Hand-over after the customer visit, for the design office.

The customer builds tray-packing lines for meat and salad plants, about 25 a year. They want the same robotic tray denester cell at the head of each line: a guarded cell in which a small robot arm takes nested trays one at a time from a magazine and sets them on a belt. Today a person does this, and double trays slip through.

- Trays: 315 x 241 mm, 60 mm deep, about 25 g, nested at 5 mm. They go onto the belt open side up, long side across. Belt 580 mm above the floor.
- Ten trays a minute. Refilling no oftener than every 15 minutes, by one person standing on the floor.
- Payload 1 kg including the tool. Tool flange ISO 9409-1-31.5-4-M5, as on their other robots.
- At most 2.8 m long, 1.5 m wide and 2.2 m high, doors shut and magazine full. At most 500 kg.
- 230 V single phase, 1.5 kW. Air at 5 to 6 bar.
- Hall at 5 to 25 °C. Belt and tray path are rinsed at low pressure every shift; the rest is wiped.
- ISO 10218-2 and ISO 13857. Opening any door stops all motion.
- Their take-off conveyor docks at the front: a spigot for a 44 mm square socket, centred 125 mm up and 220 mm beside the lane, and a latch 715 mm up. Their tunnel guards close both ends. The rear one has six M6 screws, in two columns 551 mm apart, at 400, 700 and 1000 mm.
- Their own fitters must be able to change any motor, belt or reducer on site.

They will pay about €80,000 a cell.

We have the usual special-machine shop: assembly, milling, welding, electronics, turning, sheet metal and printing. Outside we use foundries, moulders, gear cutters, extruders, forges and platers.

**Design reasoning**

**Which way the stack leans**

Ten trays a minute for 15 minutes is 150 trays, a nest of 60 + 149 × 5 = 805 mm. Standing upright over a cell 1400 mm high, its top would be at 2.2 m, where nobody on the floor can load it. Lying flat, it needs a pusher. I lean it at 34°. Its weight then carries it down as long as friction stays below tan 34° = 0.67, and plastic on stainless steel has about 0.2 to 0.3. The lower rails are 1047 mm long and hold (1047 − 60)/5 + 1, about 198 trays, or 20 minutes. The upper pair stops at 692 mm, so trays are laid in over its ends.

The open side faces the mouth, so suction cups can enter the lowest tray and take its floor. Four spring fingers hold its rim. Each is pushed 2.5 mm aside at an estimated 4.6 N/mm, or 11.5 N. On a 45° nose with friction of 0.25 it lets go at about 19 N. A full stack leans on each with 198 × 0.025 × 9.81 × sin 34° / 4 = 7 N at most. The arm first pulls the tray 10 mm straight out, which takes its rim past all four. A tilt of 5° then lets air in between the trays.

**Which arm, and where it hangs**

Between mouth and belt the tray turns through 124°. A four-axis arm can't do that, so it takes six axes. A bought table-top arm saves us design work, but arms of that class usually go back to their maker for a reducer. The customer's fitters must do that work on site, so I build the arm from bought reducers and motors.

On the floor the arm would need a pedestal beside the belt, in the rinse water. I hang it from the roof and leave the floor to conveyor and drip pan. The shoulder axis comes out at 1058 mm, between the mouth at 1232 and the belt at 580. Links of 250 and 250 mm with a 50 mm elbow offset reach 250 + √(250² + 50²) = 505 mm to the wrist centre.

The roof must be stiff. The frame is 50 × 3 square tube in 304, sawn and TIG welded, with mounting holes drilled through templates after welding has moved things. Two plates clamp the roof tubes between them and carry the arm on four M8 screws and two dowels. If one 1205 mm beam carried arm and payload alone on pinned ends, 226 N would bend it 226 × 1205³/(48 × 193,000 × 198,000) = 0.2 mm. How far the arm's starts and stops, up to 100 N m, twist the roof is still to be worked out.

**One kilogram, tool included**

The tool's plate and adapter come to about 515 cm³. In aluminium that is 1.4 kg, already too much. In acetal it is 0.73 kg, and with 316 stems, silicone cups and screws the tool comes to about 0.9 kg. With a tray that is 0.93 kg, to be weighed. Each 40 mm cup at −60 kPa could hold 0.06 × 1257 = 75 N over its full area. A bellows cup seals on less, so I count on 170 N for all four.

**Joint by joint**

I estimate the links, drives included, at 5.5 kg (upper arm), 2 (elbow), 2.5 (forearm) and 0.8 (wrist).

J2 at full stretch needs 9.81 × (5.5 × 0.125 + 2 × 0.27 + 2.5 × 0.40 + 0.8 × 0.52 + 1 × 0.66) = 32 N m. A 0.96 N m motor through 80:1 at 70 % gives 54. A housed 400 W motor is 112 mm long and the shoulder barrel only 92, so J2 gets a frameless motor in a turned can inside the barrel, with brake and encoder behind it.

J1 carries no gravity torque. Its 400 W motor stands in the base and drives a hollow reducer by belt, 80:1 in all, for 51 N m rated and 100 peak. The stretched arm has about 1.3 kg m², so the 123° swing to the belt should take about half a second.

J3 needs about 10 N m and has 21 from 150 W. J4 and J5 need 9.81 × (1 × 0.155 + 0.8 × 0.03) = 1.8 N m and have 5.4 and 4.5 from 50 W each. J6 turns about the tool's own axis and has 3 N m. Its motor sits in the forearm and drives through a belt and mitre gears, which keeps the wrist small. The controller must correct J6 whenever J5 moves.

Peeling is the hard case. If the arm tilted the tray first, two fingers at one rim would pull with 38 N, 158 mm off the tool's axis. That is up to 6.0 N m across the wrist, or 7.8 with gravity, over J5's rating but under its 8.3 N m peak. It would also load one cup to 67 N, more than the 42 N I count on for each. So the arm first pulls the tray straight past all four fingers, 4 × 19 = 76 N or 19 N a cup, and only then tilts it to let air in. A stack set down hard may slip past the fingers, and so may a full one as it slides on 5 mm after each tray, since the slide brings each finger up to 7 × 5 = 35 N mm and it lets go at 19 × 2.5/2 = 24. The magazine needs a brake on the stack, which has to be tested.

Every reducer has a crossed-roller output bearing. J2, J3 and J5 also have a 6805 bearing at the opposite cheek, so the fork shares the load. J2's 100 N m peak enters the upper arm through one cheek, about 9 mm thick and 100 mm wide just before the web. That makes 100,000/(9 × 100²/6) = 7 N/mm². The cover's screw holes there can treble it to 21, against some 50 that sand-cast A356 bears in fatigue.

**Making 25 a year for the price**

Base, shoulder, upper arm, elbow and forearm are sand castings in A356 with milled seats. Milling such hollow shapes from block wastes most of it, and die-casting tools never pay back on 25 sets. For the same reason the arm's covers are sintered PA12 on foam gaskets. The small wrist is milled from 6061. Guards, hood and cabinet are laser-cut stainless sheet, folded where needed. Shafts and trunnions are turned.

Doors and roof are polycarbonate, 37 kg in all. Glass of equal thickness would add about 40 kg and eat most of the 50 kg I have in hand.

**Belt, guards and stops**

Two 50 mm belts run over a windowed bed that can be rinsed through. A washdown gearmotor at 93 rpm gives 93/60 × π × 0.052 = 0.25 m/s. The HDPE guides stand 324 mm apart for a 315 mm tray. Slots at the bearers set the belt height by ±7 mm.

Guard holes of 25.4 mm ask for 120 mm to any danger under ISO 13857. The arm's own ranges let it reach the guards, so the controller's safety board must fence its room. Four coded door switches, the stop buttons and the tunnel guards' interlocks act on a two-channel relay, which drops contactors and drive torque; the brakes then close.

The magazine isn't safe yet: when it runs low, a hand can follow the trays through the mouth to the arm. It needs a closed cover whose loading flap acts on the same relay, which costs arm time at each refill. Its shape has to be worked out round the sensor arm and the rails' knobs, with a flap that one person can load through from the floor. The roof lets hands in too: by a 30 mm gap all round, where ISO 13857 asks for 850 mm to the arm, and by a 555 × 190 mm window. Both must be closed.

**Leads, air and heat**

One trunk cable runs from the cabinet to the base. Inside the arm, loose leads and a 4 mm vacuum tube pass through the hollow J1 and J4 reducers and the J2 and J3 trunnions, with slack at each joint.

The cabinet stands behind the partition. Its fan moves 40 m³/h, which carries 13 W/K, so 300 W would warm the air by 23 K if the walls shed none of it. Nobody may hose the cabinet, but somebody will, with 230 V inside, and splash hoods would let the jet in. So both vents have hose-proof hoods to IPX5, 56 mm deep with a baffle across the mouth. The air flow through them has to be measured.

**Assembly and service**

The frame is welded, drilled, passivated and levelled. The conveyor goes in first. The arm is built on the bench from the base outward and lifted onto its dowels in a cradle. Cabinet, magazine, hood, doors and guards follow. To master the arm, the cups come off and the four stems dock in reamed holes in the mouth plate.

**Check against the brief**

- Trays upright, long side across, belt at 580 mm: met.
- Ten a minute: to be tested, with the stops for refilling counted in. I expect about 5 s a tray.
- Double trays: not shown. The model needs a sensor between 640 and 645 mm, the tops of one tray and of two on the belt.
- Refill interval: met, 20 minutes.
- Loading from the floor: to be tested. Hands work between 1.5 and 1.9 m, high for a short person. Rails cut to 805 mm, for 150 trays, would lower the top by 135 mm.
- Payload: met for gravity on every axis. The peel is to be tested under a full stack: should one rim let go before the other, one cup could still take 67 N. Against that the cups must stand 6000/(42 − 9.5) = 185 mm apart along the tray, not 104.
- Tool flange: met, with four M5 threads on 31.5 mm and a 20 mm recess.
- Size: met, at 2.46 m from pendant to rail ends, 1.32 m over the handles and 1.92 m to the top of a full stack.
- Mass: estimated at 450 kg, to be weighed.
- Power: to be tested. The motors' rated outputs add up to 1190 W and the 24 V side to 180 W. With losses that could pass 1500 W, though the axes should seldom all run at full power together. If it does, the controller must cap their speed.
- Air: to be tested for vacuum at 5 bar.
- Temperature and rinsing: to be tested, with the hose-proof hoods on. The cabinet's units must bear 25 + 23 = 48 °C.
- Standards and door stop: ISO 13857 missed at the magazine's mouth and the roof; the rest to be tested, with the customer's tunnel guards fitted.
- Docking and tunnel guard: met. The 44 mm socket, the latch lug and the six M6 threads are where they ask.
- Service on site: to be tested. Belts J3 to J6 lie under covers, but for the J1 belt the arm must be lowered in its cradle. The conveyor's belts are spliced in place, so the fitters need the tool for it. J2's motor is bonded into its can and to its reducer's input, so all three are changed together.
- Price: not costed; the parts must be priced against €80,000. Sand castings, printed covers, sawn tube and laser-cut sheet serve it.

Three more weak spots stay open. J1's hard stop is a pair of steel pins without a buffer, which meet at 171° against a working limit of 170°; it needs a buffer and a narrower range. The life of the loose leads is unproven until they pass a flexing test. The drip pan ends 29 mm short of the outer edge of the conveyor's door-side foot, and must be widened.

**Open magazine and roof**

The model below has neither cover nor flap on the magazine, and the gap and window at its roof are open. That holds up its release, since the arm could hurt a hand that reaches in.

design.py (build123d, millimetres) builds the pieces and their assembly, and ends with product, the parts list, where each made piece names the folder of its shop programs. Its other words: bodies: what moves as one, the first standing still; joins: how the copies of a body hold; joints: a tree, each at 0 in the pose drawn; stops: copies that meet at the end of a range; couples: gears, screws, belts and cables; cables: drawn only; order: each copy with the way it comes from, and how far; show: about six seconds of the product at work; yearly: how many are made in a year; spec: the ratings, loads, sizes and flows of such a product; drives: what moves each axis; tools: tool points with their payload. Part 1 of 6:

FILE: design.py
"""Robotic tray denester cell: a six-axis arm hangs in a guarded stainless frame, peels trays off a sloping stack and sets them on a belt."""

import math
from functools import cache
from types import SimpleNamespace as Sizes

from build123d import *


# ---------------------------------------------------------------- sizes: frame and guards
LENGTH, WIDTH, TOP, BOTTOM = 1305, 1125, 1400, 100
TUBE, TUBE_WALL, TUBE_R, CAP = 50, 3, 5, 3
MID = TUBE / 2
RAIL_TOP_Z, RAIL_BOTTOM_Z, SILL_Z, LOWER_SILL_Z = TOP - MID, BOTTOM + MID, 800, 740
REAR_X, FAR_Y = LENGTH - MID, WIDTH - MID
PARTITION_Y, MIDDLE_POST_X, REAR_UPRIGHT_Y = 695, 666, 575
NEAR_BEAM_Y, CROSS_BEAM_X = 565, (910, 1015)
SOCKET_Y, SOCKET_LENGTH = 80, 20
LUG_Z, LUG_SIZE, LUG_R = 715, (66, 40, 10), 15
FOOT_X, FOOT_Y, FOOT_D, FOOT_STEM = (105, 1140), (72, 985), 145, 140
FOOT_BRACKET_W, FOOT_BRACKET_T, FOOT_BRACKET_NOSE = 90, 12, 40
PAN_Y, PAN_Z, PAN_LIP, PAN_T, DRAIN_D = (110, 600), 110, 30, 2, 30

HOLE_D, HOLE_PITCH = 25.4, 38.1
GUARD_T, GUARD_R, SPACER, SPACER_D = 3, 25, 11, 16
LOWER_GUARD_Z, UPPER_GUARD_Z = (BOTTOM, 765), (775, TOP)
LOWER_ROW_Z, UPPER_ROW_Z = 696, 1273
REAR_GUARD_Y = 605

DOOR_T, DOOR_R, DOOR_EDGE, DOOR_GAP, DOOR_SWING = 10, 30, 57, 9, 120
DOOR_Z, FAR_DOOR_Z = (775, 1395), (125, 1395)
DOOR_WIDTH = (LENGTH - DOOR_GAP) / 2 - DOOR_EDGE
HINGE_X, HINGE_OUT, HINGE_H, HINGE_LUG, HINGE_PITCH = 52, 18, 76, 5, 50
HINGE_FIXED_SCREW, HINGE_LEAF_SCREW = -28, 27
HINGE_Z, FAR_HINGE_Z = (927, 1252), (260, 760, 1260)
HANDLE_D, HANDLE_PITCH, HANDLE_OUT, HANDLE_R = 10, 127, 80, 15
HANDLE_X, HANDLE_Z, FAR_HANDLE_X, FAR_HANDLE_Z = 610, 1062, 1180, 685
SWITCH_X, FAR_SWITCH_X, SWITCH_L, SWITCH_H, SWITCH_PITCH = 590, 1190, 90, 25, 70

ROOF_T, ROOF_RISE, ROOF_OVER, STANDOFF_D, ROOF_PROP_X = 6, 30, 8, 38, 650
ROOF_WINDOW_X, ROOF_WINDOW_Y, ROOF_WINDOW_R = (150, 705), (760, 950), 35
LIGHT_XY, LIGHT_D, LIGHT_STEM, LIGHT_BASE, LIGHT_TIER, LIGHT_CAP = (125, 735), 40, 38, 23, 40, 35
PENDANT_Y, PENDANT_Z, PENDANT_SIZE, PENDANT_BACK_X = 912, 531, (265, 182, 60), -40
HOOK_Z, HOOK_TOP_Z, HOOK_OUT, HOOK_LIP, HOOK_W, HOOK_T = 644, 745, 76, 15, 34, 4
CORD_D = 7  # the pendant's and the stop station's cables
SWITCH_BOX, SWITCH_BOX_SCREW, SWITCH_BOX_FRONT = (100, 170, 80), 100, 6  # the main switch, outside the rear guard
STATION_X, STATION_SIZE, STATION_SCREW, BOX_LUG_T = 1975, (68, 120, 56), 72, 4  # stop and reset buttons where the trays are loaded

# ---------------------------------------------------------------- sizes: hood, magazine, conveyor
LANE_Y = 300
HOOD_WIDTH, HOOD_END_X, HOOD_TOP_Z, HOOD_HEIGHT, HOOD_SLOPE = 580, 2025, 1077, 758, 6
HOOD_T, HOOD_FLANGE, HOOD_SCREW_IN, HOOD_SCREW_Z = 2, 38, 22, (300, 640, 980)
HOOD_ROOF_L, HOOD_ROOF_CORNER, HOOD_FIRST_HOLE = 442, (60, 75), (1925, 970)
HOOD_FRAME_W, HOOD_FRAME_T, HOOD_FRAME_IN = 25, 6, 10
HOOD_TONGUE, TUNNEL_SCREW_Z = 80, (400, 700, 1000)
STACK_ANGLE, MOUTH_X, MOUTH_Z = 34, 1379, 1232
TRAY_ROOM = (317, 243)  # for trays of 315 x 241, 60 deep, nested at a pitch of 5 with their open side toward the mouth
ANGLE_LEG, ANGLE_T, LOWER_RAIL, UPPER_RAIL = 50, 3, 1047, 692
MOUTH_T, MOUTH_BELOW, MOUTH_ABOVE, MOUTH_SHOULDER = 10, 242, 135, 110
GUSSET_T, GUSSET_Z = 5, (1036, 1320)
RAIL_FOOT_L, RAIL_FOOT_W, RAIL_FOOT_T, KNOB_X, SLOT_ANGLE = 92, 110, 12, (195, 232), 37
STUD_L, TIE_UP, TIE_W, TIE_T, SENSOR_ARM_UP, SENSOR_ARM_W, SENSOR_SLOT = 12, 890, 25, 5, 110, 22, 128
RAIL_FOOT_WRAP, MASTER_Y = 15, -180
RETAINER, RETAINER_LEG, RETAINER_BACK, RETAINER_LIP, RETAINER_Y = (43, 14, 0.6), 22, 1.5, 3.5, 70

ROLLER_X, ROLLER_Z, ROLLER_D, ROLLER_FACE, JOURNAL_D, COLLAR_D = (230, 1160), 553, 50, 340, 20, 24
BELT_W, BELT_T, BELT_OUT, TRACK_RIM = 50, 2, 125, 1
SIDE_X, SIDE_Z, SIDE_GAP, SIDE_T, SIDE_FLANGE, FAR_SIDE_TOP = (170, 1215), (505, 590), 348, 3, 42, 620
BED_X, BED_SCREW_X, BED_FLANGE, BED_RIB, BED_WINDOWS, BED_TO_ROLLER = (285, 1080), (330, 695, 1050), 34, 30, 5, 20
TAIL_X, TAIL_Z, TAIL_T, TAIL_SCREW_X, TAIL_SCREW_Z = (1030, 1210), (520, 578), 2, (1044, 1068), 533
LEG_X, LEG_W, LEG_T, FAR_LEG_TOP = (195, 1000), 50, 12, 570
BEARER, BEARER_PLATE, BEARER_SCREW = 40, (70, 130, 8), 45
BEARER_SHIM = 3  # as drawn; chosen from 0 to 6 to suit the welded frame
GUIDE_X, GUIDE_Z, UPPER_GUIDE_Z, GUIDE_SECTION = (250, 1190), 607, 742, (12, 25)
HANGER_X, HANGER_W, HANGER_Z, EYE_Z = (400, 550, 930, 1085, 1160), 40, 768, 628
UNIT_PITCH, UNIT_T, UNIT_SET_SCREW_Z = 71, 19, 15.5  # flange bearing units of the FL004 pattern
GEARBOX_OUT, GEARBOX_W, GEARBOX_EAR, DRIVE_END_D, KEY = 28, 56, (-65, 14), 14, (5, 30)

# ---------------------------------------------------------------- sizes: cabinet and air
CABINET_X, CABINET_Z, CABINET_SIZE, CABINET_T, LID_FLANGE = 345, 775, (570, 1125, 160), 2, 26
LID_GAP, LID_GASKET, LID_PLAY = 4, (14, 6), 0.8
CABINET_SCREW, MOUNTING_PLATE, MOUNTING_T = (230, 525), (520, 1085), 3
DIN_Y, DIN_LENGTH, DIN_SCREW = (330, 120, -100, -310), 460, 210
TRUNK_GLAND = (-155, 460)
COLLAR_STUD, VENT_Y, VENT_CUT, VENT_HOOD, FAN_DEPTH = (215, 490), 480, 92, (120, 56), 30
INTERFACE_BOARD, INTERFACE_AT, PLUG_PITCH, PLUG_PEG_Y, BOARD_T, BOARD_STANDOFF = (110, 64), (120, -450), 22, -27.5, 1.6, 10
EJECTOR_X, EJECTOR_Z, EJECTOR_SIZE, CLEAT_X = 462, 1388, (84, 66, 35), (110, 255)
REGULATOR_Z = 1000

# ---------------------------------------------------------------- sizes: arm
ARM_X, ARM_Y = 950, 447
ARM_PLATE, TOP_PLATE_T, ARM_PLATE_T, PLATE_CORNER, PLATE_BOLTS = (300, 385), 10, 12, 10, (102, 125)
SHOULDER_HEIGHT, UPPER_ARM, ELBOW_OFFSET, FOREARM_LENGTH, FLANGE_OUT = 280, 250, 50, 250, 65
POSE = Sizes(j1=0, j2=-48, j3=35, j4=0, j5=-2, j6=20)
DRAFT, LEAD_IN, FIT, GRIP, FLOAT = 1.2, 0.5, 0.04, 0.01, 0.3  # FIT comes off a spigot, GRIP goes onto a journal, FLOAT is left beside a support bearing
SLIP = 0.02  # no bearing is pressed on both rings: the other has this much play

FOOT_PLATE, FOOT_T, FOOT_BOLTS, FOOT_DOWELS = 176, 14, 75, ((75, -50), (-50, 75))
BASE_R, BASE_H, BASE_WALL, DECK_Z, J1_SEAT_Z = 80, 165, 6, 142, 150
BOX_END, BOX_W, BOX_H, BOX_END_WALL = 150, 120, 138, 8
BOX_WINDOW, BOX_WINDOW_Z, BOX_SCREWS, CONNECTOR_PLATE, CONNECTOR_GASKET_T = (88, 64), 51, (50, 38), (112, 88, 3), 1.5
SOCKET_AT, SOCKET_SCREWS, SOCKET_THREAD, SOCKET_BORE, HARNESS_PLUG_END, BASE_FITTING_AT = (23, 11), 17.5, 36, 32, -32, (26, -21)
BATTERY_BOARD, BATTERY_AT, BATTERY_PLUG, CELL_Y = (46, 56), (-20, 0), (-13, 17), -4
J1_MOTOR_X, J1_MOTOR_Z, J1_EARS, SPOT_FACE, STOP_R, STOP_GROOVE = -49, 118, (10, 48), 1.5, 66, (13, 7)
STOP_PIN, STOP_PIN_IN, CRADLE_THREADS = (10, 22), 14, ((75, 52), (-52, -75))

RING_Z, RING_R, BARREL_R, BARREL_HALF, CAN_SEAT, LINK_GAP = 167, 77.5, 56, 46, 38, 2
SHOULDER_ROWS = [(184, 77.5, 77.5), (191, 73, 73), (196, 60, 63), (203, 44, 51), (214, 35, 44), (232, 33, 43), (250, 33, 43)]  # z, half length, half width
SHOULDER_ROOM_R, SHOULDER_ROOM_Y, NECK_ROOM, NECK_ROOM_Y = 40, (-36, 18), (20, 26), -10
CAN_D, CAN_FLANGE, CAN_DEPTH, STATOR, ROTOR = 64, 5, 32, (60, 35, 26), (34, 14, 22)
MAGNET_SEAT, ENCODER_PLUG = (6.1, 1), (-10, 16.5)
BRAKE_D, BRAKE_T, BRAKE_PCD, BRAKE_DISC_D, ENCODER_GAP, ENCODER_FLAT, LEAD_HOLE_R, LEAD_HOLE_D = 56, 15, 49, 40, 7, 20, 25.2, 6.5

CHEEK, ARM_END_R, ARM_WAIST_R, ARM_SCOOP = 58, (63, 48), 500, 4
WEB_Z, WEB_SLOPE, TUNNEL, J3_MOTOR_Z = (60, 134), (18, 10), (70, 44, 14), 98
ARM_COVER_H, ARM_COVER_R, COVER_WALL, GASKET_T, GASKET_SQUEEZED = 28, 15, 3, 2, 1.3
COVER_LAND = {3: 5.6, 4: 7}  # under each screw's boss, it stops the cover at the gasket's squeezed height
ARM_COVER_SCREWS = [(43, 58), (33, 150), (35, 205)]
TRUNNION_D, TRUNNION_FLANGE, TRUNNION_PCD, TRUNNION_BORE, TRUNNION_BUSH = 30, (50, 4), 41, 19, (16.5, 23)

ELBOW_ROWS = [(-38, 46, -41, 94, 12, 34), (-5, 45.2, -39, 93.2, 12, 35), (26, 44.6, -31, 92.6, 16, 37), (48, 44, -16, 92, 24, 39), (66, 43.4, 5, 91.6, 40, 41)]  # x, half width, bottom, top, radii
ELBOW_WALL, ELBOW_FLOOR_X, J4_SEAT_X, J4_MOTOR, J4_MOTOR_X = (11, 6), 36, 55, (10, 11), 29
ELBOW_CAP_ROWS = [(0, 0, 0, 0), (14, 0.5, 5, 1), (28, 3, 16, 5), (39, 8, 29, 13), (46, 17, 42, 25)]  # depth; inset at the sides, bottom and top
ELBOW_CAP_SCREWS = (40.5, (-10, 58))
ELBOW_MOUTH_Y, WRIST_CONNECTOR_AT, WRIST_CONNECTOR_SIZE = 44.5, (24, 32), (16, 30, 13)

FOREARM_ROOT_X, FOREARM_HALF, FOREARM_ROOT, FOREARM_TIP_R, FOREARM_CROWN = 68, 39, (42, 12), 37, 2
FOREARM_TUNNEL, FORK_X, FORK_HALF = (84, 171, 33), 183, 29
J5_MOTOR, J6_MOTOR, TUBE_GLAND_AT = (148, 0), (108, 12), (118, -41.5)
FOREARM_COVER_H, FOREARM_COVER_R, FOREARM_COVER_SCREWS = 21, 10, [(104, 36.5), (200, 33.5)]
WRIST_HALF, WRIST_R, WRIST_FRONT, GEAR_ROOM_D, SLEEVE_D, SLEEVE_IN = 27.5, 28, 34, 26, 24, 15
KEEPER_D, KEEPER_PCD, KEEPER_T = 52, 45, 1.5
SLEEVE_GROOVE = (23, 5, 0.5)  # where the set screw bears on the wrist sleeve: place, width, depth
BEVEL_MODULE, BEVEL_TEETH, BEVEL_FACE, BEVEL_FRONT = 1, 20, 4, 7

# ISO 9409-1-31.5-4-M5 tool flange
ISO_PCD, ISO_D, ISO_RECESS, ISO_DOWEL = 31.5, 40, (20, 5), 5
ADAPTER_L, ADAPTER_D, ADAPTER_GRIP, ADAPTER_PCD = 80, 84, 12, 62
TOOL_PLATE, TOOL_DISH, CUP_PCD, PASSAGE_Z = (150, 21), (84, 15), 104, 8.5
STEM_L, STEM_D, CUP_D, CUP_L = 26, 10, 40, 28
BARB_L, BARB_NECK = 9, (7, 5)

# Strain-wave units: z = 0 is the ring's seat
SIZE_25 = dict(d=110, pcd=101, bolt=4, bolts=6, spigot=92, sunk=6, flange=10, hub=86, hub_pcd=74, hub_bolt=5, cam=60)
SIZE_11 = dict(d=56, pcd=50, bolt=2.5, bolts=4, spigot=44, flange=6, hub=40, hub_pcd=33, hub_bolt=2.5, cam=24)
REDUCERS = {
    "J1": Sizes(**SIZE_25, out=1, hub_z=(-8, 20), grip=20, shaft=(36, 24, -21), ratio=50),
    "J2": Sizes(**SIZE_25, out=-1, hub_z=(-15, 10), grip=19, shaft=(24, 12, 12), ratio=80),
    "J3": Sizes(d=80, pcd=73, bolt=3, bolts=6, spigot=66, sunk=5, flange=8, hub=61, hub_pcd=52, hub_bolt=4, cam=40, out=-1, hub_z=(-16, 8), grip=18, shaft=(12, 0, 24), ratio=50),
    "J4": Sizes(d=70, pcd=64, bolt=3, bolts=4, spigot=57, sunk=4, flange=8, hub=52, hub_pcd=44, hub_bolt=3, cam=34, out=1, hub_z=(-4, 16), grip=14, shaft=(22, 17, -18), ratio=50),
    "J5": Sizes(**SIZE_11, sunk=5, out=-1, hub_z=(-13, 6), grip=15, shaft=(8, 0, 17), ratio=50),
    "J6": Sizes(**SIZE_11, sunk=4, out=1, hub_z=(-4, 12), grip=0, shaft=(8, 0, -27), ratio=50),
}
# Each unit that carries a pulley or a gear has a thin ball bearing on either side of its cam: outside diameter, width.
INPUT_BEARINGS = {"J1": (48, 7), "J3": (24, 6), "J4": (30, 4), "J5": (16, 4), "J6": (14, 3.5)}
# Servo motors: z = 0 is the mounting face; "stack" gives the lengths of motor, brake and encoder; "pulley" is where the pulley begins; "sockets" gives their side and their mouths' z.
BASE_MOTOR = Sizes(frame=60, stack=(68, 26, 18), pilot=50, pcd=70, bolt=5, bolts=4, shaft=14, plate=4, pulley=11, width=12, sockets=(90, -24))
ELBOW_MOTOR = Sizes(frame=40, stack=(60, 24, 16), pilot=30, pcd=46, bolt=4, bolts=2, shaft=8, plate=3, pulley=12, width=12, sockets=(0, -84))
WRIST_MOTOR = Sizes(frame=38, stack=(38, 22, 14), pilot=30, pcd=45, bolt=3, bolts=2, shaft=8, plate=3, pulley=8, width=9, sockets=(0, -60))
# Sleeves that keep the harness off the hollow input shafts: tube, bore, flange, its thickness, length.
CABLE_SLEEVES = {"J1": (23, 20, 50, 2, 50), "J4": (16, 13.4, 34, 1.5, 37)}
SLEEVE_NECK, TIE_HOLE = 9, 3  # the harness is tied through a cross hole in the J1 sleeve's neck
HARNESS_D, HARNESS_OUT, CLIP_Z, CLIP_SCREW_X = 13, 17, (69, 127), -15  # the harness under the upper arm's cover
LEAD_D, HEAVY_LEAD_D, TUBING_D = 3.5, 4.5, 4
MOTOR_SOCKET, MOTOR_PLUG, PLUG_IN, SADDLES, SADDLE_EYE = (13, 9, 12), (10, 6, 12), 9, ((130, 26), (114, -26)), 5
WRIST_EARS, J3_EARS = (29, 13), (45, 14)
# Belt stages: tooth pitch, teeth on the motor, teeth on the driven shaft.
STAGES = {"J1": (5, 20, 32), "J3": (3, 23, 32), "J4": (3, 23, 30), "J5": (3, 23, 30), "J6": (3, 23, 23)}
BEARINGS = {"6805": (25, 37, 7), "6801": (12, 21, 5), "688": (8, 16, 5)}
PITCH = {2.5: 0.45, 3: 0.5, 4: 0.7, 5: 0.8, 6: 1, 8: 1.25, 10: 1.5}
CLEAR = {2.5: 2.9, 3: 3.4, 4: 4.5, 5: 5.5, 6: 6.6, 8: 9, 10: 11}
CAP_HEAD = {2.5: 4.5, 3: 5.5, 4: 7, 5: 8.5, 6: 10, 8: 13}
LOCK_NUTS = {4: (7, 3.2, 5), 5: (8, 4.7, 6.2), 6: (10, 5.2, 7), 8: (13, 6.8, 9.2)}  # across flats, hexagon, height
RIVET_HOLE, RIVET_SINK, RIVET_PLAIN = {4: 6, 5: 7, 6: 9}, 1, 5  # closed-end rivet nuts: hole, countersink, length before the thread
BUTTON_HEAD = {3: (5.7, 1.65), 4: (7.6, 2.2), 5: (9.5, 2.75), 6: (10.5, 3.3)}

# ---------------------------------------------------------------- places: z of a place points out of the work, along the screw
X, Y, Z = Vector(1, 0, 0), Vector(0, 1, 0), Vector(0, 0, 1)
UP, DOWN = (Align.CENTER, Align.CENTER, Align.MIN), (Align.CENTER, Align.CENTER, Align.MAX)
FLIP, BOTH = Rot(180, 0, 0), (-1, 1)


def facing(point, normal, across=None):
    """A place at point with z along normal."""
    return Location(Plane(point, x_dir=across or (Y if abs(normal.X) > 0.9 else X), z_dir=normal))


def bolt_circle(place, pcd, count, start=45):
    return [place * Rot(0, 0, start + 360 * k / count) * Pos(pcd / 2, 0, 0) for k in range(count)]


def corners(place, half_x, half_y):
    return [place * Pos(i * half_x, j * half_y, 0) for i in BOTH for j in BOTH]


def raised(places, by):
    return [p * Pos(0, 0, by) for p in places]


def behind(places, by):
    """Where the nut sits, on the far side of what a screw holds."""
    return [p * FLIP for p in raised(places, -by)]


def on(frame, places):
    return [frame * p for p in places]


def ring_screws(joint, seat):
    r = REDUCERS[joint]
    return bolt_circle(seat, r.pcd, r.bolts, 180 / r.bolts)


def hub_screws(joint, seat):
    """On the hub's output face, pointing back toward the input."""
    r = REDUCERS[joint]
    face = seat * (Pos(0, 0, r.hub_z[1]) * FLIP if r.out > 0 else Pos(0, 0, r.hub_z[0]))
    return bolt_circle(face, r.hub_pcd, r.bolts, 180 / r.bolts if r.grip else 22.5)


def motor_screws(motor, face):
    return bolt_circle(face, motor.pcd, motor.bolts)


def motor_sockets(motor, face):
    """The mouths of the power and the encoder socket, which open toward the motor's back; y points away from the motor."""
    turn, z = motor.sockets
    return [face * Rot(0, 0, turn) * Pos(k * 7, (motor.frame + MOTOR_SOCKET[1]) / 2, z) * Rot(0, 180, 0) for k in BOTH]


def ears(face, reach, spread):
    return [face * Pos(reach, k * spread, 0) for k in BOTH]


# Frame members: where each copy starts, the way it runs, its length.
LONG, ACROSS, TALL = LENGTH - 2 * TUBE, WIDTH - 2 * TUBE, TOP - BOTTOM - 2 * TUBE
MEMBERS = {
    "Near front post": ([(MID, MID, BOTTOM + CAP)], Z, TALL + TUBE - CAP),
    "Near rear post": ([(REAR_X, MID, BOTTOM + CAP)], Z, TALL + TUBE - CAP),
    "Far front post": ([(MID, FAR_Y, BOTTOM + CAP)], Z, TALL + TUBE - CAP),
    "Far rear post": ([(REAR_X, FAR_Y, BOTTOM + CAP)], Z, TALL + TUBE - CAP),
    "Bottom front rail": ([(MID, TUBE, RAIL_BOTTOM_Z)], Y, ACROSS),
    "Bottom rear rail": ([(REAR_X, TUBE, RAIL_BOTTOM_Z)], Y, ACROSS),
    "Long rail": ([(TUBE, y, RAIL_BOTTOM_Z) for y in (MID, PARTITION_Y)] + [(TUBE, MID, LOWER_SILL_Z)], X, LONG),
    "Bottom far rail": ([(TUBE, FAR_Y, RAIL_BOTTOM_Z)], X, LONG),
    "Door sill": ([(TUBE, MID, SILL_Z)], X, LONG),
    "Front upright": ([(MID, PARTITION_Y, BOTTOM + TUBE)], Z, TALL),
    "Rear upright": ([(REAR_X, REAR_UPRIGHT_Y, BOTTOM + TUBE)], Z, TALL),
    "Middle post": ([(MIDDLE_POST_X, PARTITION_Y, BOTTOM + TUBE)], Z, TALL),
    "Lintel": ([(MID, TUBE, SILL_Z)], Y, PARTITION_Y - MID - TUBE),
    "Rear rail": ([(REAR_X, REAR_UPRIGHT_Y + MID, SILL_Z)], Y, FAR_Y - REAR_UPRIGHT_Y - TUBE),
    "Cabinet rail": ([(TUBE, PARTITION_Y, CABINET_Z + k * CABINET_SCREW[1]) for k in BOTH], X, MIDDLE_POST_X - MID - TUBE),
    "Top front rail": ([(MID, CAP, RAIL_TOP_Z)], Y, WIDTH - 2 * CAP),
    "Top rear rail": ([(REAR_X, CAP, RAIL_TOP_Z)], Y, WIDTH - 2 * CAP),
    "Top near rail": ([(TUBE, MID, RAIL_TOP_Z)], X, LONG),
    "Top far rail": ([(TUBE, FAR_Y, RAIL_TOP_Z)], X, LONG),
    "Near roof beam": ([(TUBE, NEAR_BEAM_Y, RAIL_TOP_Z)], X, LONG),
    "Far roof beam": ([(TUBE, PARTITION_Y, RAIL_TOP_Z)], X, LONG),
    "Cross beam": ([(x, TUBE, RAIL_TOP_Z) for x in CROSS_BEAM_X], Y, NEAR_BEAM_Y - MID - TUBE),
    "Beam tie": ([(x, NEAR_BEAM_Y + MID, RAIL_TOP_Z) for x in CROSS_BEAM_X], Y, PARTITION_Y - NEAR_BEAM_Y - TUBE),
    "Short rail": ([(x, PARTITION_Y + MID, z) for x, z in ((MID, SILL_Z), *((x, RAIL_TOP_Z) for x in CROSS_BEAM_X))], Y, FAR_Y - PARTITION_Y - TUBE),
    "Docking socket": ([(-SOCKET_LENGTH, SOCKET_Y, RAIL_BOTTOM_Z)], X, SOCKET_LENGTH),
}

# Faces of the frame; x runs along the face, y up.
NEAR_FACE, FRONT_FACE, REAR_FACE = facing((0, 0, 0), -Y), facing((0, 0, 0), -X, -Y), facing((LENGTH, 0, 0), X)
SIDE_GUARD_SCREWS = [(x, z) for x in (MID, REAR_X) for z in (RAIL_BOTTOM_Z, LOWER_SILL_Z)]
UPPER_GUARD_SCREWS = [(-y, z) for y in (MID, FAR_Y) for z in (SILL_Z, RAIL_TOP_Z)]
NARROW_GUARD_SCREWS = [(-y, z) for y in (PARTITION_Y, FAR_Y) for z in (RAIL_BOTTOM_Z, LOWER_SILL_Z)]
REAR_GUARD_SCREWS = [(y, z) for y in (REAR_GUARD_Y + MID, FAR_Y) for z in (RAIL_BOTTOM_Z, SILL_Z, RAIL_TOP_Z)]
GUARD_SEATS = [face * Pos(*p) for face, points in ((NEAR_FACE, SIDE_GUARD_SCREWS), (FRONT_FACE, UPPER_GUARD_SCREWS + NARROW_GUARD_SCREWS), (REAR_FACE, REAR_GUARD_SCREWS)) for p in points]
PENDANT_CABLE_HOLE = (-(WIDTH + PARTITION_Y - MID) / 2 - 2 * HOLE_PITCH, LOWER_ROW_Z - 9 * HOLE_PITCH)
HOOK_SCREWS = [(-PENDANT_Y + k * 30, HOOK_TOP_Z - 15) for k in BOTH]
REAR_HOLES = ((REAR_GUARD_Y + WIDTH) / 2, UPPER_ROW_Z + HOLE_PITCH)
MAINS_HOLE, STATION_CABLE_HOLE = ((REAR_HOLES[0] + column * HOLE_PITCH, REAR_HOLES[1] - row * HOLE_PITCH) for column, row in ((4, 8), (-5, 12)))
ISOLATOR_BOX = REAR_FACE * Pos(*MAINS_HOLE, SPACER + GUARD_T)
MAINS_INLET, ISOLATOR = (Pos(0, y, SWITCH_BOX[2]) for y in (-48, 40))
STATION = facing((STATION_X, LANE_Y + HOOD_WIDTH / 2, STATION_CABLE_HOLE[1]), Y, -X)
BOX_SEATS = [box * Pos(0, k * y, 0) for box, y in ((ISOLATOR_BOX, SWITCH_BOX_SCREW), (STATION, STATION_SCREW)) for k in BOTH]

# A door's own frame has x from its hinge post to its free edge and y into the cell.
DOORS = {"left door": Pos(0, 0, 0), "right door": Pos(LENGTH, 0, 0) * Rot(0, 180, 0), "far door": Pos(0, WIDTH, 0) * FLIP}
DOOR_UP = {"left door": 1, "right door": -1, "far door": -1}
HINGES = [DOORS[d] * Pos(HINGE_X, -HINGE_OUT, DOOR_UP[d] * z) for d in DOORS for z in (FAR_HINGE_Z if d == "far door" else HINGE_Z)]
HINGE_SEATS = [h * facing((HINGE_FIXED_SCREW, HINGE_OUT, k * HINGE_PITCH / 2), -Y) for h in HINGES for k in BOTH]
HINGE_LEAF_SEATS = [h * facing((HINGE_LEAF_SCREW, HINGE_OUT, k * HINGE_PITCH / 2), Y) for h in HINGES for k in BOTH]
HANDLES = [DOORS[d] * facing((x, -DOOR_T, DOOR_UP[d] * z), -Y) for d, x, z in zip(DOORS, (HANDLE_X, HANDLE_X, FAR_HANDLE_X), (HANDLE_Z, HANDLE_Z, FAR_HANDLE_Z))]
HANDLE_SEATS = [h * Pos(0, k * HANDLE_PITCH / 2, -DOOR_T) * FLIP for h in HANDLES for k in BOTH]
SWITCH_Z = TOP - TUBE - SWITCH_H / 2 - 2
LOW_SWITCH_Z = BOTTOM + TOP - SWITCH_Z  # the tall far door has a second switch and magnet at its foot
SWITCH_KEYS = [DOORS[d] * facing((x, 0, DOOR_UP[d] * SWITCH_Z), Y) for d, x in zip(DOORS, (SWITCH_X, SWITCH_X, FAR_SWITCH_X))] + [facing((FAR_SWITCH_X, WIDTH, LOW_SWITCH_Z), -Y)]
KEY_SEATS = [s * Pos(k * SWITCH_PITCH / 2, 0, -DOOR_T) * FLIP for s in SWITCH_KEYS for k in BOTH]
SWITCHES = [facing((x, y, TOP - TUBE), -Z) for x, y in ((SWITCH_X, MID), (LENGTH - SWITCH_X, MID), (FAR_SWITCH_X, FAR_Y))] + [Pos(FAR_SWITCH_X, FAR_Y, BOTTOM + TUBE)]
SWITCH_SEATS = [s * Pos(k * SWITCH_PITCH / 2, 0, 0) for s in SWITCHES for k in BOTH]
ROOF_SEATS = [Pos(x, y, TOP) for x in (MID, REAR_X) for y in (MID, FAR_Y)] + [Pos(ROOF_PROP_X, y, TOP) for y in (NEAR_BEAM_Y, PARTITION_Y)]
LIGHT = Pos(*LIGHT_XY, TOP + ROOF_RISE + ROOF_T)
PLATE_SEATS = corners(Pos(ARM_X, ARM_Y, TOP), *PLATE_BOLTS)
HOOD_SEATS = [facing((LENGTH, LANE_Y + k * (HOOD_WIDTH / 2 - HOOD_SCREW_IN), z), X) for k in BOTH for z in HOOD_SCREW_Z]
HANGER_SEATS = [facing((x, TUBE, SILL_Z), Y) for x in HANGER_X]
EJECTOR = facing((EJECTOR_X, PARTITION_Y - MID, EJECTOR_Z), -Y)
EJECTOR_SCREWS = [facing((k * 14, TOP - EJECTOR_Z, -MID), Y) for k in BOTH]
CLEATS = [Pos(x, PARTITION_Y - 12, TOP) for x in CLEAT_X]
REGULATOR = facing((MIDDLE_POST_X + 10, PARTITION_Y + MID, REGULATOR_Z), Y, -X)
REGULATOR_SCREWS = [Pos(0, y, 0) for y in (95, 120)]

CABINET = facing((CABINET_X, PARTITION_Y + MID + SPACER, CABINET_Z), Y, -X)
CABINET_SCREWS = corners(Pos(0, 0, 0), *CABINET_SCREW)
MOUNTING = CABINET * Pos(0, 0, CABINET_T + SPACER + MOUNTING_T)
LID_Z = CABINET_SIZE[2] + LID_GAP + CABINET_T
LID_SCREWS = [facing((i * CABINET_SIZE[0] / 2, j * 400, CABINET_SIZE[2] - 13), X * i) for i in BOTH for j in BOTH]
GLANDS = [Pos(*TRUNK_GLAND, 0) * FLIP] + [facing((x, k * CABINET_SIZE[1] / 2, 80), Y * k) for x, k in ((100, 1), (100, -1), (200, -1), (-200, -1))]  # trunk, top, conveyor, stop circuit, mains
COLLAR_STUDS = corners(Pos(0, 0, 0), *COLLAR_STUD)
# Air comes in low at one side and leaves high at the other: 40 m3/h carry off 300 W at 23 K above the hall, if the walls shed none of it. The flow through the hoods has to be measured.
VENTS = [facing((k * CABINET_SIZE[0] / 2, k * VENT_Y, 68), X * k, Z * -k) for k in BOTH]
VENT_SCREWS = corners(Pos(0, 0, 0), 30, 53)
DIN_SCREWS = [Pos(k * DIN_SCREW, y, 0) for y in DIN_Y for k in BOTH]
EARTH_SCREW = Pos(-20, -470, 0)
FRAME_EARTH = facing((MIDDLE_POST_X, PARTITION_Y + MID, BOTTOM + TUBE + 30), Y, -X)
EARTH_STUDS = [CABINET * facing((CABINET_SIZE[0] / 2 - CABINET_T, -520, 100), -X), CABINET * facing((-100, -480, LID_Z - CABINET_T), -Z)]
EARTH_SEATS = [MOUNTING * EARTH_SCREW, FRAME_EARTH, *EARTH_STUDS]
INTERFACE_SCREWS = corners(Pos(0, 0, 0), INTERFACE_BOARD[0] / 2 - 5, INTERFACE_BOARD[1] / 2 - 5)
# Units on the rails: rail, places along it, width, height, depth.
DIN_UNITS = {
    "Breaker": (0, [-195], 36, 85, 70), "Line filter": (0, [-135], 60, 110, 85), "Contactor": (0, [-65, -15], 45, 80, 90), "Power supply": (0, [70], 63, 125, 114), "Braking resistor": (0, [170], 50, 140, 60),
    "Safety relay": (1, [-195], 45, 100, 114), "Logic controller": (1, [-95], 130, 100, 75), "Network switch": (1, [10], 40, 110, 80), "Motion controller": (1, [130], 160, 130, 110),
    "Servo drive": (2, [-175 + 70 * k for k in range(6)], 50, 150, 120), "Belt inverter": (3, [-170], 68, 128, 100), "Terminal strip": (3, [60], 240, 55, 45),
}

# The magazine's frame: z up the stack, x across the lane.
STACK = Vector(math.cos(math.radians(STACK_ANGLE)), 0, math.sin(math.radians(STACK_ANGLE)))
MAGAZINE = facing((MOUTH_X, LANE_Y, MOUTH_Z), STACK, Y)
RAIL_X, RAIL_Y = TRAY_ROOM[0] / 2 + ANGLE_T, TRAY_ROOM[1] / 2 + ANGLE_T
RAILS = [Pos(i * RAIL_X, j * RAIL_Y) * Rot(0, 0, 90 * k) for k, (i, j) in enumerate(((-1, -1), (1, -1), (1, 1), (-1, 1)))]
RAIL_FEET = [Pos(0, 0, RAIL_FOOT_T / 2) * Rot(0, turn, 0) for turn in (180, 0, 0, 180)]
KNOB_Y = RAIL_Y - ANGLE_LEG / 2
KNOB_SEATS = [p for x in KNOB_X for p in corners(Pos(0, 0, 0), x, KNOB_Y)]
TIE_SEATS = [facing((k * (RAIL_X - MID), -RAIL_Y, TIE_UP), -Y) for k in BOTH]
SENSOR_ARM_SEATS = [facing((RAIL_X - x, RAIL_Y, SENSOR_ARM_UP), Y) for x in (15, 37)]
RETAINERS = [Rot(0, 0, a) * Pos(TRAY_ROOM[0] / 2, k * RETAINER_Y, -MOUTH_T) * FLIP for a in (0, 180) for k in BOTH]
RETAINER_SCREWS = [Pos(x, 0, 0) for x in (14, 32)]
# The arm's datum: with the cups pulled off, the four stems are docked in these reamed holes, which fixes all six axes at once
MASTER_HOLES = bolt_circle(Pos(0, MASTER_Y, -MOUTH_T) * FLIP, CUP_PCD, 4)
MOUTH_HALF = HOOD_WIDTH / 2 - GUSSET_T
MOUTH_SEATS = [facing((k * MOUTH_HALF, y, -MOUTH_T / 2), X * k) for k in BOTH for y in (-150, 40)]

# The conveyor; a side's own frame stands on its outer face.
SIDE_OUT = SIDE_GAP / 2 + SIDE_T
BELT_Z = ROLLER_Z + ROLLER_D / 2
BEARER_Z, BEARER_Y = SIDE_Z[0] - BEARER / 2, (TUBE + LEG_T, PARTITION_Y - MID - LEG_T)
BEARER_ENDS = [facing((x, y, BEARER_Z), n) for x in LEG_X for y, n in ((BEARER_Y[0], Y), (BEARER_Y[1] - BEARER_SHIM, -Y))]
LEG_SEATS = [end * Pos(0, k * BEARER_SCREW, 0) for end in BEARER_ENDS for k in BOTH]
SIDE_FOOT_OUT = SIDE_OUT + 24
SIDE_SEATS = [Pos(x, LANE_Y + k * SIDE_FOOT_OUT, SIDE_Z[0]) for x in LEG_X for k in BOTH]
BEARING_UNITS = [facing((x, LANE_Y + k * SIDE_OUT, ROLLER_Z), Y * k) for x in ROLLER_X for k in BOTH]
UNIT_SEATS = [u * Pos(k * UNIT_PITCH / 2, 0, 0) for u in BEARING_UNITS for k in BOTH]
UNIT_SET_SCREW = facing((0, JOURNAL_D / 2 + 5, UNIT_SET_SCREW_Z), Y)
BED_SCREW_Z = BELT_Z - 22
BED_SEATS = [facing((x, LANE_Y + k * SIDE_OUT, BED_SCREW_Z), Y * k) for x in BED_SCREW_X for k in BOTH]
TAIL_SEATS = [facing((x, LANE_Y + k * SIDE_OUT, TAIL_SCREW_Z), Y * k) for x in TAIL_SCREW_X for k in BOTH]
GEARBOX = facing((ROLLER_X[1], LANE_Y + SIDE_OUT + GEARBOX_OUT, ROLLER_Z), Y)
GEARBOX_EARS = ears(Pos(0, 0, 0), *GEARBOX_EAR)
GUIDE_OUT = SIDE_GAP / 2
BELT_EYES = [facing((x, LANE_Y - SIDE_OUT, EYE_Z), -Y) for x in HANGER_X[1::2]]
STACK_EYE = MAGAZINE * facing((0, RAIL_Y + TIE_T, SENSOR_ARM_UP), Y)

# The arm hangs upside down: each link's frame is given as for an upright arm, x forward, y along the pitch axes.
BASE = Pos(ARM_X, ARM_Y, TOP - TUBE - ARM_PLATE_T) * FLIP
SHOULDER = BASE * Rot(0, 0, POSE.j1)
UPPER = SHOULDER * Pos(0, 0, SHOULDER_HEIGHT) * Rot(0, POSE.j2, 0)
ELBOW = UPPER * Pos(0, 0, UPPER_ARM) * Rot(0, POSE.j3, 0)
FOREARM = ELBOW * Pos(0, 0, ELBOW_OFFSET) * Rot(POSE.j4, 0, 0)
WRIST = FOREARM * Pos(FOREARM_LENGTH, 0, 0) * Rot(0, POSE.j5, 0)
TOOL = WRIST * facing((FLANGE_OUT, 0, 0), X) * Rot(0, 0, POSE.j6)

FOOT_SEATS = corners(Pos(0, 0, FOOT_T), FOOT_BOLTS, FOOT_BOLTS)
J1_SEAT, J1_FACE = Pos(0, 0, J1_SEAT_Z), Pos(J1_MOTOR_X, 0, J1_MOTOR_Z)
J1_PILLARS = ears(Pos(J1_MOTOR_X, 0, DECK_Z + SPOT_FACE) * FLIP, *J1_EARS)
BASE_STOP, SHOULDER_STOP = Pos(-STOP_R, 0, BASE_H), Pos(STOP_R, 0, RING_Z + STOP_GROOVE[1]) * FLIP
BOX_FACE = facing((-BOX_END, 0, BOX_WINDOW_Z), -X, -Y)
CONNECTOR_FACE = BOX_FACE * Pos(0, 0, GASKET_SQUEEZED + CONNECTOR_PLATE[2])
BATTERY_SCREWS = [Pos(0, k * (BATTERY_BOARD[1] / 2 - 5), 0) for k in BOTH]

CAN = facing((0, CAN_SEAT, SHOULDER_HEIGHT), Y)
BRAKE_SCREWS = bolt_circle(FLIP, BRAKE_PCD, 3, 90)
J2_SEAT, J3_SEAT = (facing((0, CHEEK, z), Y) for z in (0, UPPER_ARM))
J3_FACE = facing((0, CHEEK, J3_MOTOR_Z), Y, Z)
TRUNNIONS = [facing((0, -CHEEK, z), -Y) for z in (0, UPPER_ARM)]
ARM_COVERS = [facing((0, k * CHEEK, 0), Y * k, X * -k) for k in (1, -1)]
ARM_COVER_HOLES = [Pos(k * x, z, 0) for x, z in ARM_COVER_SCREWS for k in BOTH]
CLIPS = [facing((0, -CHEEK, z), -Y) for z in CLIP_Z]
CLIP_SEATS = [clip * Pos(CLIP_SCREW_X, 0, 0) for clip in CLIPS]

J4_TILT = math.degrees(math.atan2(J4_MOTOR[0], ELBOW_OFFSET - J4_MOTOR[1]))
J4_SEAT = facing((J4_SEAT_X, 0, ELBOW_OFFSET), X) * Rot(0, 0, J4_TILT)
J4_FACE = facing((J4_MOTOR_X, *J4_MOTOR), X, -Y)
ELBOW_BACK = facing((ELBOW_ROWS[0][0], 0, 0), -X, -Y)
ELBOW_MOUTHS = [facing((0, k * ELBOW_MOUTH_Y, 0), Y * k) for k in (1, -1)]
WRIST_CONNECTOR = ELBOW_BACK * Pos(*WRIST_CONNECTOR_AT)
WRIST_CONNECTOR_SCREWS = ears(Pos(0, 0, 0), 15, 8)
ELBOW_CAP_HOLES = [Pos(k * ELBOW_CAP_SCREWS[0], z, 0) for z in ELBOW_CAP_SCREWS[1] for k in BOTH]

J5_SEAT, J5_BEARING_SEAT = (facing((FOREARM_LENGTH, k * FOREARM_HALF, 0), Y * k) for k in (1, -1))
J5_FACE = facing((J5_MOTOR[0], FOREARM_HALF, J5_MOTOR[1]), Y)
J6_FACE = facing((J6_MOTOR[0], -FOREARM_HALF, J6_MOTOR[1]), -Y, -X)
FOREARM_COVERS = [facing((0, k * FOREARM_HALF, 0), Y * k) for k in (1, -1)]
FOREARM_COVER_HOLES = [Pos(x, k * z, 0) for x, z in FOREARM_COVER_SCREWS for k in BOTH]
KEEPER_SCREWS = bolt_circle(Pos(0, 0, 0), KEEPER_PCD, 3, 60)
TUBE_GLAND = Pos(TUBE_GLAND_AT[0], 0, TUBE_GLAND_AT[1]) * FLIP
J6_SEAT, BEVEL_AXIS = facing((WRIST_FRONT, 0, 0), X), facing((0, 0, 0), -Y)
J6_HUB = J6_SEAT * Rot(0, 0, POSE.j6)
SLEEVE_SCREW = facing((-WRIST_R, -SLEEVE_GROOVE[0], 0), -X)
TOOL_SCREWS = bolt_circle(Pos(0, 0, 0), ISO_PCD, 4)
TOOL_PLATE_SCREWS = bolt_circle(Pos(0, 0, 0), ADAPTER_PCD, 4)
TOOL_FACE = TOOL * Pos(0, 0, ADAPTER_L + TOOL_PLATE[1])
INLET = Pos(0, -CUP_PCD / 2, 0) * FLIP

SEATS = {"J1": BASE * J1_SEAT, "J2": UPPER * J2_SEAT, "J3": UPPER * J3_SEAT, "J4": ELBOW * J4_SEAT, "J5": FOREARM * J5_SEAT, "J6": WRIST * J6_SEAT}
HUBS = {"J1": SHOULDER * J1_SEAT, "J2": SHOULDER * Pos(0, 0, SHOULDER_HEIGHT) * J2_SEAT, "J3": ELBOW * J2_SEAT, "J4": FOREARM * facing((J4_SEAT_X, 0, 0), X), "J5": WRIST * facing((0, FOREARM_HALF, 0), Y), "J6": WRIST * J6_HUB}
MOTORS = {"J1": (BASE_MOTOR, BASE * J1_FACE), "J3": (ELBOW_MOTOR, UPPER * J3_FACE), "J4": (WRIST_MOTOR, ELBOW * J4_FACE), "J5": (WRIST_MOTOR, FOREARM * J5_FACE), "J6": (WRIST_MOTOR, FOREARM * J6_FACE)}
DRIVEN = {**SEATS, "J6": WRIST * BEVEL_AXIS}


def belt_run(joint):
    """The motor's pulley, with x toward the driven shaft; the distance between the two; the driven pulley, turned as its shaft."""
    motor, face = MOTORS[joint]
    start = face * Pos(0, 0, motor.pulley)
    way = (start.inverse() * DRIVEN[joint]).position
    height = (DRIVEN[joint].inverse() * start).position.Z
    return start * Rot(0, 0, math.degrees(math.atan2(way.Y, way.X))), math.hypot(way.X, way.Y), DRIVEN[joint] * Pos(0, 0, height)


# The frame's rivet nuts, by their thread. Their holes are drilled after welding, through templates cut like the guards, doors and hood.
FRAME_NUTS = {
    6: GUARD_SEATS + HINGE_SEATS + ROOF_SEATS + HOOD_SEATS + HANGER_SEATS + on(CABINET, raised(CABINET_SCREWS, -SPACER)),
    5: on(EJECTOR, EJECTOR_SCREWS) + on(REGULATOR, REGULATOR_SCREWS) + CLEATS + [FRAME_EARTH],
    4: SWITCH_SEATS,
}


# ---------------------------------------------------------------- features that many pieces share
def drill(places, d, depth, above=0):
    """A plain hole, or a thread at its major diameter, down from each place."""
    with Locations(*raised(places, above)):
        Cylinder(d / 2, depth + above, align=DOWN, mode=Mode.SUBTRACT)


def tap(places, m, depth):
    """A blind thread, with the tap drill's run-out and point under it."""
    core, end = (m - PITCH[m]) / 2, depth + 2 * PITCH[m]
    cutter = Solid.revolve(profile([(0, 0), (m / 2, 0), (m / 2, -depth), (core, -depth), (core, -end), (0, -end - core * math.tan(math.radians(20)))]).face(), 360, Axis.Z)
    with Locations(*places):
        add(cutter, mode=Mode.SUBTRACT)


def seat(place, d, depth, above=0):
    """A fitting bore with its lead-in."""
    r = d / 2
    mouth = [(0, above), (r + LEAD_IN, above)] if above else [(0, 0)]
    cutter = Solid.revolve(profile([*mouth, (r + LEAD_IN, 0), (r, -LEAD_IN), (r, -depth), (0, -depth)]).face(), 360, Axis.Z)
    add(place * cutter, mode=Mode.SUBTRACT)


def rivet_holes(places, m):
    """Countersunk holes for rivet nuts, through one wall."""
    r, end = RIVET_HOLE[m] / 2, -TUBE_WALL - 1
    cutter = Solid.revolve(profile([(0, 0), (r + RIVET_SINK, 0), (r, -RIVET_SINK), (r, end), (0, end)]).face(), 360, Axis.Z)
    for place in places:
        add(place * cutter, mode=Mode.SUBTRACT)


def profile(points, plane=Plane.XZ):
    """A closed polygon; as (radius, z) it is the half section of a turned piece."""
    with BuildSketch(plane) as sketch:
        with BuildLine():
            Polyline(*points, close=True)
        make_face()
    return sketch.sketch


def strip(points, t, plane, inside=1):
    """The section of a folded sheet whose middle runs through points; inside is its bends' radius, in thicknesses."""
    with BuildSketch(plane) as sketch:
        with BuildLine() as line:
            FilletPolyline(*points, radius=(inside + 0.5) * t)
            offset(line.wire(), amount=t / 2, kind=Kind.ARC)
        make_face()
        for end, inner in ((points[0], points[1]), (points[-1], points[-2])):
            way = Vector(end) - Vector(inner)
            with Locations(Pos(*end) * Rot(0, 0, math.degrees(math.atan2(way.Y, way.X)))):
                Rectangle(t, 1.5 * t, align=(Align.MIN, Align.CENTER), mode=Mode.SUBTRACT)
    return sketch.sketch


def staggered(centre, first, lines, count, long_first=True):
    """Lines of holes at the guards' pitch, each centred on centre; count and count - 1 holes in turn."""
    points = []
    for line in range(lines):
        n = count - (line + (not long_first)) % 2
        points += [(centre + (k - (n - 1) / 2) * HOLE_PITCH, first - line * HOLE_PITCH) for k in range(n)]
    return points


def perforated(outline, points):
    """The outline with a guard hole at each point, as one face."""
    face = outline.face()
    return Face(face.outer_wire(), face.inner_wires() + [Wire.make_circle(HOLE_D / 2, Plane((x, y, 0))) for x, y in points])


def panel(xs, ys, radius, holes=(), d=CLEAR[6]):
    """A rectangle with round corners and screw holes."""
    with BuildSketch() as sketch:
        with Locations((sum(xs) / 2, sum(ys) / 2)):
            RectangleRounded(xs[1] - xs[0], ys[1] - ys[0], radius)
        if holes:
            with Locations(*holes):
                Circle(d / 2, mode=Mode.SUBTRACT)
    return sketch.sketch


def d_section(d, plane=Plane.XY):
    """A shaft's section with its flat toward +x."""
    with BuildSketch(plane) as sketch:
        Circle(d / 2)
        with Locations((d / 2 - flat_depth(d), 0)):
            Rectangle(d, d, align=(Align.MIN, Align.CENTER), mode=Mode.SUBTRACT)
    return sketch.sketch


def flat_depth(d):
    return 0.5 if d < 10 else 1


def cut_flat(d, z0, z1):
    with Locations((d / 2 - flat_depth(d), 0, min(z0, z1))):
        Box(d, d, abs(z1 - z0), align=(Align.MIN, Align.CENTER, Align.MIN), mode=Mode.SUBTRACT)


def two_circles(a, b, distance, plane=Plane.XY):
    """The outline that wraps a circle of radius a at the origin and one of radius b along x."""
    c = (a - b) / distance
    s = math.sqrt(1 - c * c)
    with BuildSketch(plane) as sketch:
        with BuildLine():
            ThreePointArc((a * c, a * s), (-a, 0), (a * c, -a * s))
            Line((a * c, -a * s), (distance + b * c, -b * s))
            ThreePointArc((distance + b * c, -b * s), (distance + b, 0), (distance + b * c, b * s))
            Line((distance + b * c, b * s), (a * c, a * s))
        make_face()
    return sketch.sketch


def spacer(d, bore, length):
    c = 0.3
    with BuildPart() as part:
        revolve(profile([(bore / 2, 0), (d / 2 - c, 0), (d / 2, c), (d / 2, length - c), (d / 2 - c, length), (bore / 2, length)]), Axis.Z)
    return part.part


def square_tube(size, length, nuts, bolts=()):
    """A sawn tube along z, with countersunk holes for rivet nuts and holes for M10 bolts through both walls."""
    with BuildPart() as part:
        with BuildSketch():
            RectangleRounded(size, size, TUBE_R)
            RectangleRounded(size - 2 * TUBE_WALL, size - 2 * TUBE_WALL, TUBE_R - TUBE_WALL, mode=Mode.SUBTRACT)
        extrude(amount=length)
        for m, places in nuts.items():
            rivet_holes(places, m)
        if bolts:
            drill(bolts, CLEAR[10], size)
    return part.part


def member_places(name):
    starts, way, _ = MEMBERS[name]
    return [facing(start, way) for start in starts]


def within(point, place, length):
    p = (place.inverse() * Pos(point)).position
    return max(abs(p.X), abs(p.Y)) < MID + 0.1 and 0 < p.Z < length

def frame_member(name):
    """A frame tube, with those holes of the frame that fall on it."""
    place, length = member_places(name)[0], MEMBERS[name][2]
    own = lambda places: [place.inverse() * p for p in places if within(p.position, place, length)]
    return square_tube(TUBE, length, {m: own(places) for m, places in FRAME_NUTS.items()}, own(PLATE_SEATS))


# ---------------------------------------------------------------- frame
def make_near_front_post():
    return frame_member("Near front post")


def make_near_rear_post():
    return frame_member("Near rear post")


def make_far_front_post():
    return frame_member("Far front post")


def make_far_rear_post():
    return frame_member("Far rear post")


def make_bottom_front_rail():
    return frame_member("Bottom front rail")


def make_bottom_rear_rail():
    return frame_member("Bottom rear rail")


def make_long_rail():
    return frame_member("Long rail")


def make_bottom_far_rail():
    return frame_member("Bottom far rail")


def make_door_sill():
    return frame_member("Door sill")


def make_front_upright():
    return frame_member("Front upright")


def make_rear_upright():
    return frame_member("Rear upright")


def make_middle_post():
    return frame_member("Middle post")


def make_lintel():
    return frame_member("Lintel")


def make_rear_rail():
    return frame_member("Rear rail")


def make_cabinet_rail():
    return frame_member("Cabinet rail")


def make_top_front_rail():
    return frame_member("Top front rail")


def make_top_rear_rail():
    return frame_member("Top rear rail")


def make_top_near_rail():
    return frame_member("Top near rail")


def make_top_far_rail():
    return frame_member("Top far rail")


def make_near_roof_beam():
    return frame_member("Near roof beam")


def make_far_roof_beam():
    return frame_member("Far roof beam")


def make_cross_beam():
    return frame_member("Cross beam")


def make_beam_tie():
    return frame_member("Beam tie")


def make_short_rail():
    return frame_member("Short rail")


def make_docking_socket():
    return frame_member("Docking socket")


def make_docking_lug():
    """Welded across the near front post, over the docking socket; the line's conveyor latches behind its ear."""
    length, height, t = LUG_SIZE
    with BuildPart() as part:
        with BuildSketch() as sketch:
            Rectangle(length, height, align=(Align.MAX, Align.CENTER))
            fillet(sketch.vertices().group_by(Axis.X)[0], LUG_R)
        extrude(amount=t)
    return part.part


def make_tube_cap():
    with BuildPart() as part:
        with BuildSketch():
            RectangleRounded(TUBE, TUBE, TUBE_R)
        extrude(amount=CAP)
    return part.part


def foot_bracket(reach):
    """Under a bottom rail, whose outer face lies reach from the foot's M20 thread."""
    with BuildPart() as part:
        extrude(panel((-FOOT_BRACKET_W / 2, FOOT_BRACKET_W / 2), (10 - reach, FOOT_BRACKET_NOSE), 8, [(0, 0)], 20), amount=FOOT_BRACKET_T)
    return part.part


def make_near_foot_bracket():
    return foot_bracket(FOOT_Y[0])


def make_far_foot_bracket():
    return foot_bracket(WIDTH - FOOT_Y[1])


def make_drip_pan():
    half, t = (PAN_Y[1] - PAN_Y[0] - PAN_T) / 2, PAN_T
    with BuildPart() as part:
        extrude(strip([(-half, PAN_LIP), (-half, t / 2), (half, t / 2), (half, PAN_LIP)], t, Plane.YZ), amount=LONG, dir=X)
        drill([Pos(LONG - 2 * DRAIN_D, 0, t)], DRAIN_D, t)
    return part.part


def arm_plate_outline():
    with BuildSketch() as sketch:
        Rectangle(*ARM_PLATE)
        chamfer(sketch.vertices(), PLATE_CORNER)
    return sketch.sketch


def make_top_plate():
    with BuildPart() as part:
        extrude(arm_plate_outline(), amount=TOP_PLATE_T)
        with Locations(*corners(Pos(0, 0, TOP_PLATE_T), *PLATE_BOLTS)):
            CounterSinkHole(CLEAR[10] / 2, 11.2, counter_sink_angle=90)
    return part.part


def make_arm_plate():
    """z = 0 is the face that the arm's foot bears on."""
    with BuildPart() as part:
        extrude(arm_plate_outline(), amount=-ARM_PLATE_T)
        drill(corners(Pos(0, 0, 0), *PLATE_BOLTS), 10, ARM_PLATE_T)
        drill(raised(FOOT_SEATS, -FOOT_T), 8, ARM_PLATE_T)
        drill([Pos(*p) for p in FOOT_DOWELS], 6 - 2 * GRIP, ARM_PLATE_T)
    return part.part


def make_plate_spacer():
    return spacer(20, CLEAR[10], TUBE)


# ---------------------------------------------------------------- guards, doors, roof
def guard(outline, holes):
    with BuildPart() as part:
        extrude(perforated(outline, holes), amount=GUARD_T, dir=Z)
    return part.part
